We keep getting asked for a small dry-type isolating transformer by electricians who have 240 or 480 V single phase on the wall and need 120 or 240 V for a gate opener, a pump control or a few lights. It should be 500 VA at 60 Hz, with both voltages picked at installation. I expect about 4,000 a year and want it to cost us no more than $75 to make, with tooling spread over five years.

It hangs on a wall, indoors or out, so it has to pass as Type 3R. It also ends up in barns and laundries where nobody will ever clean dust or lint out of it. Full load can run day and night in 40 °C air. Keep the losses under 50 W, the output within 3% of nominal at full load and no more than 7% high with nothing connected. It must take 2.5 kV for a minute between input, output and case, and the earth path has to be 0.1 ohm or less.

One person must be able to hang it alone with No. 10 or M5 pan-head screws, so please stay under 7.5 kg, and within 175 mm wide, 175 high and 135 deep. Conduit comes in from the wall behind (1/2 inch) or from either side (1/2 or 3/4 inch, standard holes of 22.2 and 28.2 mm). They splice with twist-on connectors, and code wants 150 mm of free wire for that. The installer's own breaker covers faults, so we don't need a fuse or switch in there.

**Design reasoning**

**Two voltages in, two out**

500 VA is 2.08 A at 240 V or 4.17 A at 120 V. I use two equal 240 V primaries and two equal 120 V secondaries. In series they serve 480 V in and 240 V out; in parallel, 240 V in and 120 V out. All the copper works in every connection. A single tapped primary would be simpler to join up, but at 240 V half of it would carry the whole current and need twice the wire section. That adds about 3.5 mm to the coil, and the window I arrive at below has no room for it.

**Choosing the iron**

I take an EI 114 core with a 57 mm stack: tongue 38 mm, windows 19 x 57 mm. It holds 109 sheets of 0.5 mm, so the tongue has 38 x 54.5 = 2,070 mm² of steel. At 310 turns per primary the flux density is 240 / (4.44 x 60 x 310 x 0.00207) = 1.40 T.

Each primary is five layers of 62 turns in 0.63 mm wire, and each secondary four layers of 41 turns in 0.85 mm wire. Both run at about 3.7 A/mm². With insulation the coil builds to 15.6 mm in the 17.5 mm between bobbin tube and outer leg. If it bows by 10% it reaches 17.2 mm and still goes in.

A smaller EI 96 core would save width. Even stretched to about 73 mm of stack, which is all the depth limit allows, it still needs at least as many layers, 15.6 mm, in a room of about 14.5 mm. Going the other way, 1.1 T would cut the iron loss, but the stack grows to 73 mm and adds 1 kg of iron, which takes the unit past 7.5 kg. Aluminium wire is tempting at $75, but for the same loss it needs 1.64 times the section and the coil would build to about 25 mm. So the wire is copper.

The secondaries have 164 turns where the plain ratio gives 155. That is 5.8% extra, or 254 V unloaded in series. I estimate 29 W of copper loss, so a resistive full load drops 29 / 2.08 = 14 V and leaves 240 V. Iron loss adds about 15 W, for 44 W in all.

**Getting 44 W out without an opening**

Louvres would cool the coil well and fill it with lint. A shut box full of air makes the heat cross two air films. The core and coil expose about 0.055 m², so at 11 W/m²K they would sit 73 K above the air in the box, and the box itself about 45 K above the room. That is too much for 130 °C insulation in 40 °C air, where I allow 80 K of average winding rise.

So I fill the space round the core and coil with sand-filled epoxy. The heat then goes straight into the case, which has about 0.09 m² of painted steel. That still sits about 45 K above the room, so 35 K is left for the drop through coil and resin. The resin also keeps damp off the windings and their terminals. It is 4.8 mm thick between the coil and the front wall, and the eight terminals stand at least 8 mm from each other and from earthed steel.

Between primary and secondary I want 8 mm of surface path. A 0.5 mm aramid barrier runs from cheek to cheek, with tape margins of 3.5 mm beside the primaries and 6 mm beside the secondaries. That gives 3.5 + 0.5 + 6 = 10 mm.

**Rain above, conduit below**

The wiring compartment could go in front of the core, but its 52 mm would make the box about 171 mm deep. I put it underneath. The only removable cover then faces the ground, and the resin surface is the compartment's ceiling.

The resin stops 53 mm above the underside. Each side wall has a 1/2 and a 3/4 inch knockout, the larger ending at 45 mm. The back has a 1/2 inch knockout, struck in from behind before the unit is hung. A plain hole would be simpler, but a unit wired from the side would then need a plug there to hold Type 3R. A cap overlaps the walls by 13.6 mm, and the bottom cover drains at its corners instead of relying on a gasket.

Side flanges carry four keyholes, so one person can drive the screws first and then hang the box. The 10.3 mm eyes pass the heads and the 5.5 mm slots drop onto the shanks. With 66 N acting 65 mm from the wall, the upper pair of screws sees only about 33 N of pull. The flanges also hold the back panel 12.2 mm off the wall, so air can pass behind it.

**Holding the core while the resin sets**

The case is poured upside down, standing on its cap, and the core must not touch the walls meanwhile. A bracket on the back panel has two legs that lie in V grooves across the core. The grooves centre it sideways, and notches in the legs hold it front to back with 1 mm of play. The legs carry about 45 N, which gives roughly 65 MPa where they are only 7.1 mm tall, against a yield of at least 140 MPa.

Once the unit hangs the right way up, the resin carries the core. Its bond to the walls covers some 38,000 mm², so even the full 66 N is under 0.002 MPa.

**Sheet, die and mould**

The $75 decides the case. A deep-drawn box needs its own press tools. Five pieces punched and bent from 1.2 mm steel sheet, with one bend radius, run on standard tooling. They are spot welded and then painted; the cover stays loose.

At 436,000 sheet pairs a year a progressive die pays for the laminations. The windows of two facing Es supply two Is, so the pattern wastes almost nothing. I butt one packet of Es against one of Is and weld them across both outer sides. Interleaving would lower the magnetising current, but it means stacking every core sheet by sheet.

The bobbin is moulded in flame-retardant, glass-filled PBT. Terminals, screws, nuts, washers, the earth stud and the core's earth tag are bought.

**Order of work**

Terminals are pressed into the bobbin, the coil is wound and its tails are soldered on. The E packet goes through, the I packet closes it, and both are welded. The leads are soldered on, and the assembly is tested and varnished.

In the case, the earth stud, back panel and cap are welded first. The bracket goes in last, so that the electrodes can reach the seams. After painting, a polyurethane bead seals the cap's joint from inside. The core is lowered in and the resin poured and cured. Then come the earth connections, tests and cover.

The earth stud takes an AWG 14 pigtail and a lead from the core. Serrated washers under the cover screws bite through the paint to earth the cover.

**Against the brief**

- Size: met, 157.2 wide x 157.2 high x 119.1 mm deep.
- Mass: met by calculation at about 6.7 kg: 3.6 iron, 0.85 copper, 1.2 sheet, the rest resin, insulation and leads.
- Rating and voltages: 500 VA with both inputs and both outputs, by calculation. Unloaded output is 5.8% high, so met. Full-load output works out at 240 V for a resistive load and is to be tested.
- Losses: 44 W estimated against 50 W; to be tested, as is continuous running in 40 °C air. Whether coil and resin keep within their 35 K has to be worked out before release.
- 2.5 kV and the 0.1 ohm earth path: to be tested on finished units.
- Type 3R: to be tested. With its rear knockout left in, a unit wired from the side stays shut behind.
- Dust and lint: met for the coil, which is fully buried. Lint can still choke the air gap behind the back panel, so the heat sum must also be done with that gap shut.
- Conduit: met, both sizes in each side and 1/2 inch behind.
- Free wire: met, 159 mm outside the resin.
- Hanging alone: met with the keyholes.
- Fault protection: left to the installer's breaker, as asked.
- Cost: not costed, so the $75 isn't shown. Parts, labour and tooling spread over 20,000 units must be priced first. The bent case, scrapless laminations and butted core serve it.

Two trade-offs remain. A potted unit can't be repaired, so a failed one is exchanged whole. The coil has only 0.3 mm to spare at a 10% bow, so winding tension needs watching.

design.py (build123d, millimetres) builds the pieces and their assembly, and ends with product, the parts list, where each made piece names the folder of its shop programs. Its other words: bodies: what moves as one, the first standing still; joins: how the copies of a body hold; order: each copy with the way it comes from, and how far; stands: false if it is held, hung or bolted down; mounted: what a wall, door or bench holds; in_place: wound, tied or threaded where it sits; yearly: how many are made in a year; spec: the ratings, loads, sizes and flows of such a product; tools: tool points with their payload; harnesses: wires and cables with their ends, holds and runs, cut to length.

FILE: design.py
"""Encapsulated 0.5 kVA transformer, 240 x 480 V to 120/240 V, 60 Hz, in a Type 3R wall case."""
from math import copysign, radians, tan

from build123d import *


# Case: the wall is at y = 0
WIDTH, DEPTH, HEIGHT = 157.2, 119.1, 157.2
T, BEND_R = 1.2, 1.2  # sheet and its inside radius
BEND = T + BEND_R  # from an outer face to the start of the flat
LAP_PLAY, SLIP_PLAY = 0.3, 0.4  # at fastened laps, and where cap and cover only slip past
BODY_W, BODY_Z = 121, T  # the walls end on the cover's floor
SKIRT, SLIT = 16, 0.7
BACK_Y = 12.2  # air gap behind the back panel
BACK_LAP = 14  # weld flange
SIDE_X = BODY_W / 2 - T  # inner face of a side
FRONT_Y = DEPTH - T - SLIP_PLAY
FLANGE_TOP = HEIGHT - SKIRT
WALL_TOP, CEILING = HEIGHT - BEND, HEIGHT - T
CAP_W, CAP_D = BODY_W + 2 * (T + LAP_PLAY), DEPTH - BACK_Y + T  # the rear skirt lies on the back panel

# Keyholes for No. 10 or M5 wall screws
EYE_D, SLOT_W, SLOT_RISE = 10.3, 5.5, 7.7
KEY_X, KEY_Z = 70.3, (11.5, 123)

# Conduit entries: NEMA holes for trade sizes 1/2 and 3/4
HALF_INCH, THREE_QUARTER = 22.2, 28.2
ENTRY_X, ENTRY_Z, SEAT_D, SEAT_H = -5, 23.5, 29, 0.5  # the rear knockout, off centre, in its sunk ring
KNOCKOUTS, KNOCKOUT_Z, SHEAR = {THREE_QUARTER: 87, HALF_INCH: 45}, 31, 0.9  # size: y, in each side

# Weld dimples, which nest the core bracket on the back panel
DIMPLE_D, DIMPLE_H, DIMPLE_X, DIMPLE_Z = 5, 0.7, 31.5, 107

# Bottom cover
LIP = 9
EAR_W, EAR_H, STOP_L, RELIEF_W, RELIEF_PAST = 15, 16.5, 10, 1.5, 0.6  # ears for the nuts, stops under the sides
SCREW_D, SCREW_HOLE, SCREW_Y, SCREW_Z = 4, 5, 63.5, 9.5
COVER_X = SIDE_X - LAP_PLAY
COVER_REAR, COVER_FRONT = BACK_Y - BEND, FRONT_Y - T - SLIP_PLAY
LIP_START, LIP_END = BACK_Y + BACK_LAP + SLIP_PLAY, COVER_FRONT - BEND - STOP_L - RELIEF_W

# Earth stud, inside the front wall, beside the way in of the coil
EARTH_D, EARTH_X, EARTH_Z, RINGS = 5, 43, 26, 1.6  # the two ring terminals lie between its nuts
EARTH_Y = FRONT_Y - T

# Bought fasteners and terminals
SCREW_L, HEAD_D, HEAD_H = 6, 8, 3.1  # ISO 7045 M4
WASHERS = {4: (4.3, 8, 0.5), 5: (5.3, 10, 0.6)}  # DIN 6798 A: bore, outside, thick
CLINCH_HOLE, CLINCH_D, CLINCH_H, CLINCH_SHANK = 5.4, 7.9, 2, 0.9  # self-clinching nut M4
STUD_L, STUD_FOOT_D, STUD_FOOT_H = 15, 6.5, 0.8  # ISO 13918 PT M5
NUT_AF, NUT_H = 8, 4.7  # ISO 4032 M5
SHANK_D, SHANK_L, POST_D, POST_H, COLLAR_D, COLLAR_H = 2, 4.8, 1.5, 7, 3.5, 0.6  # turret terminal
TAG_W, TAG_L, TAG_T = 6.3, 7, 0.8  # angled weld tab

# Core: scrapless EI 114, one packet of Es and one of Is, butted and welded
CORE_W, STACK, LAMINATION = 114, 57, 0.5  # 109 sheets, at a stacking factor of 0.96
LEG = CORE_W / 6  # outer legs, yokes and windows; the tongue is twice as wide
CORE_H, WINDOW_H = 5 * LEG, 3 * LEG
CORE_TOP, CORE_Y = 151, 65.5
CORE_Z = CORE_TOP - CORE_H / 2
VEE_X, VEE_H, VEE_FLOOR = 48, 2.5, 1.8  # two grooves across the Is centre the core on the bracket's legs
TAG_X, TAG_Z = 35, 62  # the core's earth tag, on its front face

# Core bracket: two notched legs, just under the cap, take the top yoke
BRACKET_Z, WEB_TOP, HEEL, HOOK_W, HOOK_H, LEAD_IN, NOTCH_PLAY = 92, 150, 8, 10, 12, 5, 1
BRACKET_W, BRACKET_Y, LEG_TOP = 2 * VEE_X + T, BACK_Y + T, CEILING - SLIP_PLAY
NOTCH_Y, NOTCH_Z = CORE_Y - (STACK + NOTCH_PLAY) / 2 - BRACKET_Y, CORE_TOP - VEE_H
HOOK_Y, HOOK_Z = NOTCH_Y + STACK + NOTCH_PLAY, NOTCH_Z - HOOK_H
LEG_L = HOOK_Y + HOOK_W
LEG_EDGE = [(NOTCH_Y - LEAD_IN, BRACKET_Z), (NOTCH_Y, BRACKET_Z + LEAD_IN), (NOTCH_Y, NOTCH_Z), (HOOK_Y, NOTCH_Z),
            (HOOK_Y, HOOK_Z + LEAD_IN), (HOOK_Y + LEAD_IN, HOOK_Z), (LEG_L, HOOK_Z), (LEG_L, LEG_TOP), (HEEL, LEG_TOP), (HEEL, WEB_TOP)]

# Bobbin for EI 114
TONGUE_PLAY, STACK_PLAY, END_PLAY, TUBE_WALL, CHEEK, TUBE_R, DRAFT = 0.4, 0.8, 0.4, 1.3, 1.6, 1.5, 0.5
BORE_W, BORE_D = 2 * LEG + TONGUE_PLAY, STACK + STACK_PLAY
CROWN, ROOT_R = 0.2, 0.35  # of the tube's front and back, for draft; inside corners
TUBE_W, TUBE_D = BORE_W + 2 * TUBE_WALL, BORE_D + 2 * (TUBE_WALL + CROWN)
BOBBIN_H = WINDOW_H - END_PLAY
TRAVERSE = BOBBIN_H - 2 * CHEEK
RIM = 17  # the cheeks stand out this far from the tube, and 0.5 clear of the outer legs
BOSS_D, BOSS_H, TERMINAL_Y, TERMINAL_ASIDE = 5, 5, 39.5, 6  # under the lower cheek, each beside its tail's slot
BOSS_HOLE = SHANK_D - 0.1  # the terminal's knurl bites into it
CHEEK_Z = CORE_Z - BOBBIN_H / 2

# Coil, for 1.4 T. Grade 2 wire fills 94% of a layer and the build 89% of the window, which leaves room for a bow of 10%
PRIMARY = {"turns": 310, "wire": 0.63, "volts": 240, "amps": 1.14}
SECONDARY = {"turns": 164, "wire": 0.85, "volts": 120, "amps": 2.08}  # 5.8% over, for the drop under load
PRIMARY_BUILD, SECONDARY_BUILD = 5 * 0.704, 4 * 0.939  # layers of 62 and of 41 turns; the wire over its enamel, IEC 60317
MARGINS = {"primary": 3.5, "secondary": 6}  # of tape at both ends: 10 of creepage round the barrier
WINDING_H = {kind: TRAVERSE - 2 * margin for kind, margin in MARGINS.items()}
LAYERS = {"Inner primary": PRIMARY_BUILD, "Primary wrap": 0.15, "Outer primary": PRIMARY_BUILD, "Barrier": 0.5,
          "Inner secondary": SECONDARY_BUILD, "Secondary wrap": 0.15, "Outer secondary": SECONDARY_BUILD, "Outer wrap": 0.25}
BUILD = sum(LAYERS.values())
HERTZ = 60

# The windings' sleeved tails; leads, AWG 18 with 600 V cross-linked insulation; resin
TAIL_ROOM, TAIL_X, TAIL_R = 2, (-16.5, -4.5, 4.5, 16.5), 5
LEAD_D, LEAD_Z = 2.8, CHEEK_Z - BOSS_H - POST_H
FREE_LEAD, FOLD_X, FOLD_Y, FOLD_DROP, FOLD_STEP = 160, 42, 20, 11, 5  # how they lie in the compartment
PIGTAIL_X, PIGTAIL_END = 21, (-49, 35, 9)  # the earth lead lies along the cover
BOND_AT, BOND_FREE = (TAG_X, CORE_Y + STACK / 2 + TAG_L - LEAD_D), 26  # the core's earth lead and its free length
RESIN_Z, BEAD = 53, 4  # level of the pour; the seam seal

ABOVE = (Align.CENTER, Align.CENTER, Align.MIN)
BELOW = (Align.CENTER, Align.CENTER, Align.MAX)
CORNER = (Align.MIN, Align.MIN)
DOWN = [0, 0, -1]
COIL, CORE = Location((0, CORE_Y, CORE_Z)), Location((0, CORE_Y, CORE_Z), (90, 0, 0))
TAG = Location((TAG_X, CORE_Y + STACK / 2, TAG_Z))


def under(layer):
    """The build that lies under a layer of the coil."""
    return sum(list(LAYERS.values())[:list(LAYERS).index(layer)])


def over(layer):
    return under(layer) + LAYERS[layer]


def lead_roots(letter, side, kind):
    """Each lead's winding, and in plan about the core's middle its tail and its terminal.

    H at the front, X at the back; odd numbers are starts, even ones finishes.
    """
    windings = [f"Inner {kind}"] * 2 + [f"Outer {kind}"] * 2
    return {f"{letter}{n + 1}": (w, (side * x, side * (TUBE_D / 2 + under(w) + LAYERS[w] / 2)),
                                 (side * (x + copysign(TERMINAL_ASIDE, x)), side * TERMINAL_Y))
            for n, (w, x) in enumerate(zip(windings, TAIL_X))}


LEADS = lead_roots("H", 1, "primary") | lead_roots("X", -1, "secondary")
TERMINALS = [terminal for _, _, terminal in LEADS.values()]
TERMINAL_SEATS = [Location((x, CORE_Y + y, CHEEK_Z - BOSS_H)) for x, y in TERMINALS]


def tail_way(name):
    """From the winding's lower edge, down through margin and cheek, and over to the side of its terminal's post."""
    winding, (x, y), (post_x, post_y) = LEADS[name]
    root = Vector(x, CORE_Y + y, CORE_Z - WINDING_H[winding.split()[1]] / 2)
    aside = Vector(post_x - x, post_y - y)
    knee = Vector(x, CORE_Y + y, CHEEK_Z - BOSS_H)
    return root, knee, knee + aside - aside.normalized() * POST_D / 2 - Vector(0, 0, POST_H / 2)


def folded(plane, start, end, *corners):
    """Sheet bent along a centre line on the plane, from start to end along the plane's normal."""
    with BuildPart() as sheet:
        with BuildSketch(plane.offset(start)):
            with BuildLine():
                FilletPolyline(*corners, radius=BEND_R + T / 2)
            trace(line_width=T)
        extrude(amount=end - start)
    return sheet.part


def emboss(d, h, z, *xs):
    """Round dimples pressed toward +y in a sheet that lies on y = 0."""
    for y, mode in ((T, Mode.ADD), (0, Mode.SUBTRACT)):
        with Locations(*[Plane((x, y, z), z_dir=(0, 1, 0)) for x in xs]):
            Cone(d / 2 + h, d / 2, h, align=ABOVE, mode=mode)


def coil_outline(build, mode=Mode.ADD):
    RectangleRounded(TUBE_W + 2 * build, TUBE_D + 2 * build, TUBE_R + build, mode=mode)


def make_body():
    """Front, sides and the two mounting flanges in one sheet."""
    x, y = SIDE_X + T / 2, FRONT_Y - T / 2
    with BuildPart() as body:
        add(folded(Plane.XY, BODY_Z, WALL_TOP, (0, y), (x, y), (x, T / 2), (WIDTH / 2, T / 2)))
        with Locations((0, 0, FLANGE_TOP)):  # the cap rests on these shoulders
            Box(WIDTH, BACK_Y, SKIRT, align=(Align.CENTER, Align.MIN, Align.MIN), mode=Mode.SUBTRACT)
        with BuildSketch(Plane.XZ):
            with Locations(*[(KEY_X, z) for z in KEY_Z]):
                Circle(EYE_D / 2)
                with Locations((0, SLOT_RISE / 2)):
                    SlotCenterToCenter(SLOT_RISE, SLOT_W, rotation=90)
        extrude(amount=-T, mode=Mode.SUBTRACT)
        for d, at in KNOCKOUTS.items():  # slugs are parted but for one tie; drawn hanging all round
            with Locations(Plane((BODY_W / 2, at, KNOCKOUT_Z), z_dir=(-1, 0, 0))):
                Cylinder(d / 2, T + SHEAR, align=ABOVE)
                Cylinder(d / 2, SHEAR, align=ABOVE, mode=Mode.SUBTRACT)
        with Locations(Plane((BODY_W / 2, SCREW_Y, SCREW_Z), z_dir=(1, 0, 0))):
            Hole(SCREW_HOLE / 2, T)
        mirror(about=Plane.YZ)
    return body.part


def make_back_panel():
    """Sits between the sides, clear of the wall, and is spot welded by its two edge flanges."""
    x = SIDE_X - T / 2
    with BuildPart() as back:
        add(folded(Plane.XY, BODY_Z, WALL_TOP, (-x, BACK_LAP), (-x, T / 2), (x, T / 2), (x, BACK_LAP)))
        emboss(DIMPLE_D, DIMPLE_H, DIMPLE_Z, -DIMPLE_X, DIMPLE_X)
        emboss(SEAT_D, SEAT_H, ENTRY_Z, ENTRY_X)
        with Locations(Plane((ENTRY_X, SEAT_H, ENTRY_Z), z_dir=(0, 1, 0))):  # the slug hangs inward, as in the sides
            Cylinder(HALF_INCH / 2, T + SHEAR, align=ABOVE)
            Cylinder(HALF_INCH / 2, SHEAR, align=ABOVE, mode=Mode.SUBTRACT)
    return back.part


def make_cap():
    """Its skirt lies outside the walls and sheds rain."""
    x, y, z = (CAP_W - T) / 2, (CAP_D - T) / 2, SKIRT - T / 2
    flat_x, flat_y = CAP_W / 2 - BEND, CAP_D / 2 - BEND
    with BuildPart() as cap:
        add(folded(Plane.XZ, -flat_y, flat_y, (-x, 0), (-x, z), (x, z), (x, 0)))
        add(folded(Plane.YZ, -flat_x, flat_x, (-y, 0), (-y, z), (y, z), (y, 0)))
        with BuildSketch():  # the skirts run on past their bends and close the corners to a slit
            with Locations((-x, 0), (x, 0)):
                Rectangle(T, CAP_D)
            with Locations((0, -y), (0, y)):
                Rectangle(CAP_W - 2 * (T + SLIT), T)
        extrude(amount=SKIRT - BEND)
    return cap.part


def make_cover():
    """Closes the wiring compartment from below: the rear lip goes outside the back panel, the others inside the walls.

    It seats on the back panel's edge behind the screws, and by two stops on the sides' edges in front of them.
    """
    x, rear, front = COVER_X - T / 2, COVER_REAR + T / 2, COVER_FRONT - T / 2
    flat_x = COVER_X - BEND
    with BuildPart() as cover:
        add(folded(Plane.YZ, 0, COVER_X, (rear, LIP), (rear, T / 2), (LIP_START, T / 2)))
        add(folded(Plane.YZ, 0, flat_x, (LIP_START, T / 2), (front, T / 2), (front, LIP)))
        add(folded(Plane.XZ, -LIP_END, -LIP_START, (0, T / 2), (x, T / 2), (x, LIP)))
        with Locations((x, SCREW_Y, LIP)):  # the ear
            Box(T, EAR_W, EAR_H - LIP, align=ABOVE)
        with BuildSketch():  # the stop
            with Locations((0, LIP_END + RELIEF_W)):
                Rectangle(BODY_W / 2, STOP_L, align=CORNER)
        extrude(amount=T)
        with BuildSketch():  # bend reliefs; they and the open front corners drain the compartment
            with Locations((flat_x - RELIEF_PAST, LIP_START - RELIEF_W), (flat_x - RELIEF_PAST, LIP_END)):
                Rectangle(2 * BEND, RELIEF_W, align=CORNER)
        extrude(amount=T, mode=Mode.SUBTRACT)
        with Locations(Plane((COVER_X, SCREW_Y, SCREW_Z), z_dir=(1, 0, 0))):
            Hole(CLINCH_HOLE / 2, T)
        mirror(about=Plane.YZ)
    return cover.part


def make_core_bracket():
    """Holds the core clear of the case for the pour; the notches open downward with a lead-in, the web stops short of the seal."""
    with BuildPart() as bracket:
        add(folded(Plane.XY, BRACKET_Z, LEG_TOP, (-VEE_X, LEG_L), (-VEE_X, T / 2), (VEE_X, T / 2), (VEE_X, LEG_L)))
        with BuildSketch(Plane.YZ):
            Polygon((0, BRACKET_Z), *LEG_EDGE, (0, WEB_TOP), align=None)
        extrude(amount=BRACKET_W, both=True, mode=Mode.INTERSECT)
        emboss(DIMPLE_D, DIMPLE_H, DIMPLE_Z, -DIMPLE_X, DIMPLE_X)
    return bracket.part


def make_e_packet():
    with BuildPart() as packet:
        with BuildSketch():
            with Locations((0, -LEG / 2)):
                Rectangle(CORE_W, CORE_H - LEG)
            with GridLocations(3 * LEG, 0, 2, 1):
                Rectangle(LEG, WINDOW_H, mode=Mode.SUBTRACT)
        extrude(amount=STACK / 2, both=True)
    return packet.part


def make_i_packet():
    with BuildPart() as packet:
        with BuildSketch():
            with Locations((0, (CORE_H - LEG) / 2)):
                Rectangle(CORE_W, LEG)
            with Locations(*[(x, (CORE_H - VEE_H) / 2) for x in (-VEE_X, VEE_X)]):
                Trapezoid(VEE_FLOOR + 2 * VEE_H, VEE_H, 45, rotation=180, mode=Mode.SUBTRACT)
        extrude(amount=STACK / 2, both=True)
    return packet.part


def make_bobbin():
    """A tube with two cheeks, drafted from its middle planes; the lower cheek carries the terminals."""
    slope = tan(radians(DRAFT))
    x, y = TUBE_W / 2, TUBE_D / 2
    with BuildPart() as bobbin:
        with BuildSketch(Plane.XY.offset(-BOBBIN_H / 2)):
            coil_outline(RIM)
        extrude(amount=CHEEK)
        with BuildSketch(Plane.XZ):  # the cheek thins toward both sides, for draft
            rim = x + RIM
            Polygon((0, -TRAVERSE / 2), (rim, -TRAVERSE / 2 - rim * slope), (rim, 0), (-rim, 0), (-rim, -TRAVERSE / 2 - rim * slope), align=None)
        extrude(amount=y + RIM, both=True, mode=Mode.SUBTRACT)
        with BuildSketch() as tube:
            low = y - x * slope
            Polygon((x, low), (0, y), (-x, low), (-x, -low), (0, -y), (x, -low), align=None)
            fillet([v for v in tube.vertices() if abs(v.X) > 1], TUBE_R)
        extrude(amount=-BOBBIN_H / 2)
        fillet([e for e in bobbin.edges(Select.NEW) if -CHEEK / 2 < e.center().Z + TRAVERSE / 2 < 0], ROOT_R)
        with BuildSketch():
            RectangleRounded(BORE_W, BORE_D, ROOT_R)
        extrude(amount=-BOBBIN_H / 2, taper=-DRAFT, mode=Mode.SUBTRACT)
        mirror(about=Plane.XY)
        for winding, (at, across), _ in LEADS.values():  # a slot from the rim in to each tail
            with BuildSketch():
                with Locations((at, copysign(y + RIM, across))):
                    SlotCenterToCenter(2 * (y + RIM - abs(across)), TAIL_ROOM, rotation=90)
            extrude(amount=-BOBBIN_H / 2, mode=Mode.SUBTRACT)
        with BuildSketch(Plane.XY.offset(-BOBBIN_H / 2)):  # bosses for the terminals
            with Locations(*TERMINALS):
                Circle(BOSS_D / 2)
        extrude(amount=-BOSS_H, taper=2 * DRAFT)
        with Locations(*[(*at, -BOBBIN_H / 2) for at in TERMINALS]):
            Cylinder(BOSS_HOLE / 2, BOSS_H, align=BELOW, mode=Mode.SUBTRACT)
    return bobbin.part


def coil_ring(first, last, height, holes=()):
    """A ring that takes the room of the coil's layers from first to last."""
    with BuildPart() as ring:
        with BuildSketch():
            coil_outline(over(last))
            coil_outline(under(first), Mode.SUBTRACT)
            for at in holes:
                with Locations(at):
                    Circle(TAIL_ROOM / 2, mode=Mode.SUBTRACT)
        extrude(amount=height / 2, both=True)
    return ring.part


def make_winding(name):
    """A winding, or the wrap between two of a kind: it lies between the margins."""
    return coil_ring(name, name, WINDING_H["primary" if "primary" in name.lower() else "secondary"])


def make_insulation(name):
    return coil_ring(name, name, TRAVERSE)


def make_margin(kind, tails=False):
    """Tape that keeps the end turns off the cheek; the tails are taped into the lower margins."""
    holes = [tail for winding, tail, _ in LEADS.values() if tails and kind in winding]
    return coil_ring(f"Inner {kind}", f"Outer {kind}", MARGINS[kind], holes)


def case_room():
    """The inside of the walls in plan, with the steps of the back panel's flanges."""
    with BuildSketch() as room:
        with Locations((0, BRACKET_Y)):
            RectangleRounded(2 * SIDE_X, FRONT_Y - T - BRACKET_Y, BEND_R, align=(Align.CENTER, Align.MIN))
            Rectangle(2 * SIDE_X, BACK_LAP - T, align=(Align.CENTER, Align.MIN), mode=Mode.SUBTRACT)
            RectangleRounded(2 * (SIDE_X - T), 2 * BACK_LAP, BEND_R, align=(Align.CENTER, Align.MIN))
    return room.sketch


def make_seam_seal():
    """A bead all round the joint of walls and cap, which shuts the cap's corners and laps off from the pour; drawn square"""
    with BuildPart() as seal:
        with BuildSketch(Plane.XY.offset(CEILING)):
            add(case_room())
            with Locations((0, BRACKET_Y + BEAD)):
                Rectangle(2 * (SIDE_X - BEAD), FRONT_Y - T - BRACKET_Y - 2 * BEAD, align=(Align.CENTER, Align.MIN), mode=Mode.SUBTRACT)
        extrude(amount=-BEAD)
    return seal.part


def make_potting():
    """Sand-filled epoxy fills the upper case; what runs into the bobbin's slots, and the room of the tails, are left out"""
    with BuildPart() as potting:
        with BuildSketch(Plane.XY.offset(RESIN_Z)):
            add(case_room())
        extrude(amount=CEILING - RESIN_Z)
        with BuildSketch(Plane((0, CORE_Y, CORE_Z))):
            coil_outline(BUILD)
        extrude(amount=WINDOW_H / 2, both=True, mode=Mode.SUBTRACT)
        with Locations(*[(0, CORE_Y, CORE_Z + end * (WINDOW_H + TRAVERSE) / 4) for end in (-1, 1)]):  # the cheeks' play in the windows
            Box(4 * LEG, STACK, (WINDOW_H - TRAVERSE) / 2, mode=Mode.SUBTRACT)
        buried = [(make_seam_seal(), Location()), (make_back_panel(), Location((0, BACK_Y, 0))),
                  (make_core_bracket(), Location((0, BRACKET_Y, 0))), (make_e_packet(), CORE), (make_i_packet(), CORE),
                  (make_bobbin(), COIL), (make_core_tag(), TAG), *[(make_terminal(), seat) for seat in TERMINAL_SEATS]]
        add([place * piece for piece, place in buried], mode=Mode.SUBTRACT)
        for x, y, top in [*[(x, CORE_Y + y, LEAD_Z) for x, y in TERMINALS], (*BOND_AT, TAG_Z)]:  # the room of the leads
            with Locations((x, y, RESIN_Z)):
                Cylinder(LEAD_D / 2, top - RESIN_Z, align=ABOVE, mode=Mode.SUBTRACT)
    return potting.part


def make_screw():
    """ISO 7045 pan head screw with a cross recess."""
    with BuildPart() as screw:
        Cylinder(HEAD_D / 2, HEAD_H, align=ABOVE)
        fillet(screw.edges().sort_by(Axis.Z)[-1], HEAD_H / 2)
        with BuildSketch(Plane.XY.offset(HEAD_H)):
            Rectangle(SCREW_D, SCREW_D / 4)
            Rectangle(SCREW_D / 4, SCREW_D)
        extrude(amount=-HEAD_H / 2, mode=Mode.SUBTRACT)
        Cylinder(SCREW_D / 2, SCREW_L, align=BELOW)
    return screw.part


def make_washer(d):
    """Serrated lock washer, whose teeth bite through paint; drawn as a plain ring"""
    bore, outside, thick = WASHERS[d]
    with BuildPart() as washer:
        Cylinder(outside / 2, thick, align=ABOVE)
        Hole(bore / 2)
    return washer.part


def make_cover_nut():
    """Self-clinching nut."""
    with BuildPart() as nut:
        Cylinder(CLINCH_D / 2, CLINCH_H, align=ABOVE)
        Cylinder(CLINCH_HOLE / 2, CLINCH_SHANK, align=BELOW)
        Hole(SCREW_D / 2)
    return nut.part


def make_earth_stud():
    with BuildPart() as stud:
        Cylinder(STUD_FOOT_D / 2, STUD_FOOT_H, align=ABOVE)
        Cylinder(EARTH_D / 2, STUD_L, align=ABOVE)
    return stud.part


def make_earth_nut():
    with BuildPart() as nut:
        with BuildSketch():
            RegularPolygon(NUT_AF / 2, 6, major_radius=False)
            Circle(EARTH_D / 2, mode=Mode.SUBTRACT)
        extrude(amount=NUT_H)
    return nut.part


def make_terminal():
    """Turret terminal with a knurled shank: tail and lead are wrapped round its post and soldered."""
    with BuildPart() as terminal:
        Cylinder(SHANK_D / 2, SHANK_L, align=ABOVE)
        Cylinder(POST_D / 2, POST_H, align=BELOW)
        with Locations((0, 0, 0), (0, 0, COLLAR_H - POST_H)):
            Cylinder(COLLAR_D / 2, COLLAR_H, align=BELOW)
    return terminal.part


def make_core_tag():
    with BuildPart() as tag:
        Box(TAG_W, TAG_T, TAG_L, align=(Align.CENTER, Align.MIN, Align.MIN))
        Box(TAG_W, TAG_L, TAG_T, align=(Align.CENTER, Align.MIN, Align.MIN))
    return tag.part


if __name__ == "__main__":
    margin = {kind: Location((0, 0, (TRAVERSE - width) / 2)) for kind, width in MARGINS.items()}
    cover_seats = [Location((side * BODY_W / 2, SCREW_Y, SCREW_Z), (0, side * 90, 0)) for side in (-1, 1)]
    stud = Location((EARTH_X, EARTH_Y, EARTH_Z), (90, 0, 0))
    on_rings = STUD_FOOT_H + NUT_H + RINGS
    assembly = Compound(children=[
        Location() * make_body(),  # Body-1
        Location((0, BACK_Y, 0)) * make_back_panel(),  # Back panel-1
        Location((0, DEPTH - CAP_D / 2, FLANGE_TOP)) * make_cap(),  # Cap-1
        Location() * make_cover(),  # Cover-1
        Location((0, BRACKET_Y, 0)) * make_core_bracket(),  # Core bracket-1
        COIL * make_bobbin(),  # Bobbin-1
        *[seat * make_terminal() for seat in TERMINAL_SEATS],  # Terminal
        COIL * margin["primary"] * make_margin("primary"),  # Upper primary margin-1
        COIL * margin["primary"].inverse() * make_margin("primary", tails=True),  # Lower primary margin-1
        COIL * make_winding("Inner primary"),  # Inner primary-1
        COIL * make_winding("Primary wrap"),  # Primary wrap-1
        COIL * make_winding("Outer primary"),  # Outer primary-1
        COIL * make_insulation("Barrier"),  # Barrier-1
        COIL * margin["secondary"] * make_margin("secondary"),  # Upper secondary margin-1
        COIL * margin["secondary"].inverse() * make_margin("secondary", tails=True),  # Lower secondary margin-1
        COIL * make_winding("Inner secondary"),  # Inner secondary-1
        COIL * make_winding("Secondary wrap"),  # Secondary wrap-1
        COIL * make_winding("Outer secondary"),  # Outer secondary-1
        COIL * make_insulation("Outer wrap"),  # Outer wrap-1
        CORE * make_e_packet(),  # E packet-1
        CORE * make_i_packet(),  # I packet-1
        TAG * make_core_tag(),  # Core tag-1
        Location() * make_seam_seal(),  # Seam seal-1
        Location() * make_potting(),  # Potting-1
        *[seat * Location((0, 0, -2 * T - LAP_PLAY), (180, 0, 0)) * make_cover_nut() for seat in cover_seats],  # Cover nut
        *[seat * make_washer(SCREW_D) for seat in cover_seats],  # Cover washer
        *[seat * Location((0, 0, WASHERS[SCREW_D][2])) * make_screw() for seat in cover_seats],  # Cover screw
        stud * make_earth_stud(),  # Earth stud-1
        stud * Location((0, 0, on_rings)) * make_washer(EARTH_D),  # Earth washer-1
        *[stud * Location((0, 0, z)) * make_earth_nut() for z in (STUD_FOOT_H, on_rings + WASHERS[EARTH_D][2])],  # Earth nut
    ])


def made(material, finish, *names):
    return {name: {"folder": name.lower().replace(" ", "_"), "material": material, "finish": finish} for name in names}


def terminal_of(name):
    return f"Terminal-{list(LEADS).index(name) + 1}"


def tail(name, amps):
    winding, (root, knee, post) = LEADS[name][0], tail_way(name)
    length = FilletPolyline(root, knee, post, radius=TAIL_R).length - 1
    return {"name": f"Tail {name}", "after": f"{winding}-1",
            "ends": {"coil": {"on": f"{winding}-1", "by": "lead", "at": list(root), "out": DOWN},
                     "post": {"on": terminal_of(name), "by": "solder", "at": list(post), "out": list((knee - post).normalized())}},
            "runs": [["coil", round(length, 1), list(knee), "post"]],
            "wires": [[name, "coil.1", "post.1", f"AWG{22 if name[0] == 'H' else 20} PTFE white", amps]]}


def lead(name, amps):
    """A lead, anchored on its terminal and in the resin, and folded into the compartment for the installer to splice.

    Supply on H1 and H4: join H2-H3 for 480 V, or H1-H3 and H2-H4 for 240 V.
    Load on X1 and X4: join X2-X3 for 240 V, or X1-X3 and X2-X4 for 120 V.
    """
    x, across = LEADS[name][2]
    y, side = CORE_Y + across, 1 if across < 0 else -1
    z, turn_y = RESIN_Z - FOLD_DROP - FOLD_STEP * (int(name[1]) - 1), CORE_Y + side * FOLD_Y
    rest = FREE_LEAD - (RESIN_Z - z) - abs(side * FOLD_X - x) - abs(turn_y - y) + 3 * LEAD_D
    return {"name": f"Lead {name}", "after": "Core tag-1",
            "ends": {"post": {"on": terminal_of(name), "by": "solder", "at": [x, y, LEAD_Z], "out": DOWN},
                     name: {"by": "open", "at": [side * (FOLD_X - rest), turn_y, z], "out": [side, 0, 0]}},
            "holds": {"resin": {"by": "Potting-1", "at": [x, y, GRIP_Z], "along": DOWN, "after": "Potting-1"}},
            "runs": [["post", round(LEAD_Z - GRIP_Z - 1, 1), "resin"],
                     {"via": ["resin", FREE_LEAD, [x, y, z], [side * FOLD_X, y, z], [side * FOLD_X, turn_y, z], name], "dressed": True}],
            "wires": [[name, "post.1", f"{name}.1", "AWG18 600 V XLPE black", amps]]}


def ring(out):
    return {"on": "Earth stud-1", "by": "ring M5", "at": [EARTH_X, RING_Y, EARTH_Z], "out": out, "row": [0, -1, 0], "after": "Earth nut-1"}


def earth_lead():
    """A pigtail on the earth stud, for the supply's earth wire."""
    _, end_y, end_z = PIGTAIL_END
    way = [[PIGTAIL_X, RING_Y - 2, EARTH_Z], [PIGTAIL_X, RING_Y - 2, end_z], [PIGTAIL_X, end_y, end_z]]
    return {"name": "Earth lead", "after": "Earth nut-1",
            "ends": {"stud": ring([-1, 0, 0]), "PE": {"by": "open", "at": PIGTAIL_END, "out": [1, 0, 0]}},
            "runs": [{"via": ["stud", FREE_LEAD, *way, "PE"], "dressed": True}],
            "wires": [["PE", "stud.1", "PE.1", "AWG14 600 V XLPE green-yellow"]]}


def core_bond():
    """Earths the core, once: from its tag, out of the resin, to the earth stud. The core's two welds join all its sheets."""
    return {"name": "Core bond", "after": "Core tag-1",
            "ends": {"tag": {"on": "Core tag-1", "by": "solder", "at": [*BOND_AT, TAG_Z], "out": DOWN}, "stud": ring([-1, 0, 2])},
            "holds": {"resin": {"by": "Potting-1", "at": [*BOND_AT, GRIP_Z], "along": DOWN, "after": "Potting-1"}},
            "runs": [["tag", TAG_Z - GRIP_Z - 1, "resin", BOND_FREE, "stud"]],
            "wires": [["PE", "tag.1", "stud.1", "AWG18 600 V XLPE green-yellow"]]}


GREY = "#7b7d80 paint"
GRIP_Z, RING_Y = RESIN_Z + 1, EARTH_Y - STUD_FOOT_H - NUT_H
coppers = ["Inner primary", "Outer primary", "Inner secondary", "Outer secondary"]
margins = {kind: [f"Upper {kind} margin", f"Lower {kind} margin"] for kind in MARGINS}
layers = list(LAYERS)
wound = [*margins["primary"], *layers[:4], *margins["secondary"], *layers[4:]]
terminals = [terminal_of(name) for name in LEADS]

product = {
    "name": "Encapsulated dry-type transformer, 0.5 kVA",
    "yearly": 4000,
    "pieces": {
        **made("steel DC01", GREY, "Body", "Back panel", "Cap", "Cover", "Core bracket"),
        **made("PBT-GF30 V0", "white plastic", "Bobbin"),
        **made("copper winding", "copper", *coppers),
        **made("insulation winding", "yellow plastic", *[name for name in wound if name not in coppers]),
        **made("electrical steel M400-50A", "steel", "E packet", "I packet"),
        **made("cast polyurethane", "grey plastic", "Seam seal"), **made("cast epoxy", "black plastic", "Potting"),
        "Terminal": {"bought": "turret solder terminal, knurled shank 2 x 4.8", "material": "brass C360", "finish": "tin"},
        "Core tag": {"bought": "angled weld tab 6.3 x 0.8", "material": "steel DC01", "finish": "nickel"},
        "Cover nut": {"bought": "CLINCH M4"},
        "Cover washer": {"bought": "serrated lock washer DIN 6798 A 4.3", "material": "spring steel", "finish": "zinc steel"},
        "Cover screw": {"bought": "ISO7045 M4x6", "finish": "zinc steel"},
        "Earth stud": {"bought": "weld stud ISO 13918 PT M5 x 15, A2", "material": "stainless steel 304", "finish": "stainless steel",
                       "threads": [{"male": True, "d": EARTH_D, "pitch": 0.8, "from": [0, 0, STUD_FOOT_H], "to": [0, 0, STUD_L]}]},
        "Earth washer": {"bought": "serrated lock washer DIN 6798 A 5.3", "material": "spring steel", "finish": "zinc steel"},
        "Earth nut": {"bought": "ISO4032 M5", "finish": "zinc steel"},
    },
    "bodies": {"case": ["Body-1"]},
    "joins": [
        # Spot welds; the electrodes draw the cap's side skirts in, which are drawn with their play
        ["Core bracket-1", "Back panel-1", "weld"], ["Back panel-1", "Body-1", "weld"],
        ["Cap-1", "Body-1", "weld"], ["Cap-1", "Back panel-1", "weld"],
        # Stud weld, on bare metal
        ["Earth stud-1", "Body-1", "weld"],
        # Clinch nuts and terminals
        ["Cover nut-1", "Cover-1", "press"], ["Cover nut-2", "Cover-1", "press"], *[[name, "Bobbin-1", "press"] for name in terminals],
        # TIG without filler, in a clamp that holds the butt joints shut: a seam across all sheets on each outer side, a tack on the tag
        ["I packet-1", "E packet-1", "weld"], ["Core tag-1", "E packet-1", "weld"],
        # Varnish; the core and coil are dipped once they are welded, which order has no step for
        *[[f"{outer}-1", f"{inner}-1", "glue"] for inner, outer in zip(["Bobbin", *layers], layers)],
        *[[f"{name}-1", "Barrier-1", "glue"] for pair in margins.values() for name in pair],
        # Resin
        *[["Seam seal-1", name, "glue"] for name in ("Body-1", "Back panel-1", "Cap-1")],
        *[["Potting-1", name, "glue"] for name in ("Body-1", "Back panel-1", "Cap-1", "Core bracket-1",
                                                   "Bobbin-1", "Outer wrap-1", "E packet-1", "I packet-1")],
    ],
    "order": [
        {"put": ["Body-1"]},
        {"put": ["Earth stud-1"], "from": [0, -1, 0], "travel": 30},
        {"put": ["Back panel-1"], "from": [0, -1, 0], "travel": 30},
        {"put": ["Cap-1"], "from": [0, 0, 1], "travel": 30},
        {"put": ["Core bracket-1"], "path": [[0, 2, 0], [0, 0, -HEIGHT]]},  # last, so that the electrodes reach the case's seams
        {"put": ["Seam seal-1"], "in_place": "poured"},  # into the painted case, which stands on its cap
        {"group": "core and coil", "steps": [
            {"put": ["Bobbin-1"]},
            {"put": terminals, "from": DOWN, "travel": 10},
            *[{"put": [f"{name}-1"], "in_place": "wound"} for name in wound],
            {"put": ["E packet-1"], "from": DOWN, "travel": CORE_H},
            {"put": ["I packet-1"], "from": [0, 0, 1], "travel": LEG},
            {"put": ["Core tag-1"], "from": [0, 1, 0], "travel": 30},
        ]},
        {"put": ["@core and coil"], "from": DOWN, "travel": HEIGHT},
        {"put": ["Potting-1"], "in_place": "poured"},
        *[{"put": [name], "from": [0, -1, 0], "travel": 20} for name in ("Earth nut-1", "Earth washer-1", "Earth nut-2")],
        {"group": "cover", "steps": [
            {"put": ["Cover-1"]},
            {"put": ["Cover nut-1"], "from": [1, 0, 0], "travel": 10},
            {"put": ["Cover nut-2"], "from": [-1, 0, 0], "travel": 10},
        ]},
        {"put": ["@cover"], "from": [0, 0, -1], "travel": 30},
        *[{"put": [f"Cover {part}-{n}"], "from": [side, 0, 0], "travel": 30} for n, side in ((1, -1), (2, 1)) for part in ("washer", "screw")],
    ],
    "harnesses": [*[wire(name, (PRIMARY if name[0] == "H" else SECONDARY)["amps"]) for wire in (tail, lead) for name in LEADS],
                  earth_lead(), core_bond()],
    "spec": {
        "size": [WIDTH, DEPTH, HEIGHT], "grams": 6700,
        "volts": 480, "amps": 1.04, "hz": HERTZ, "watts_lost": 44, "cooling": "AN",
        "ka": 10,  # of the supply, cleared by the installer's fuse or breaker
        "ip": 24,
        "mates": [["E packet-1", "EI core 114"], ["Bobbin-1", "EI bobbin 114", [0, CORE_Y, CHEEK_Z + BOBBIN_H], DOWN],
                  ["Back panel-1", "conduit knockout 1/2 in"], ["Body-1", "conduit knockouts 1/2 and 3/4 in"],
                  ["Body-1", "keyholes for No. 10 screws"]],
        "swap": {"pull": [0, 0, 1], "grip": "Body-1", "release": "wall screws", "live": False, "tools": True},
    },
    "stands": False,
    "mounted": ["Body-1"],
}
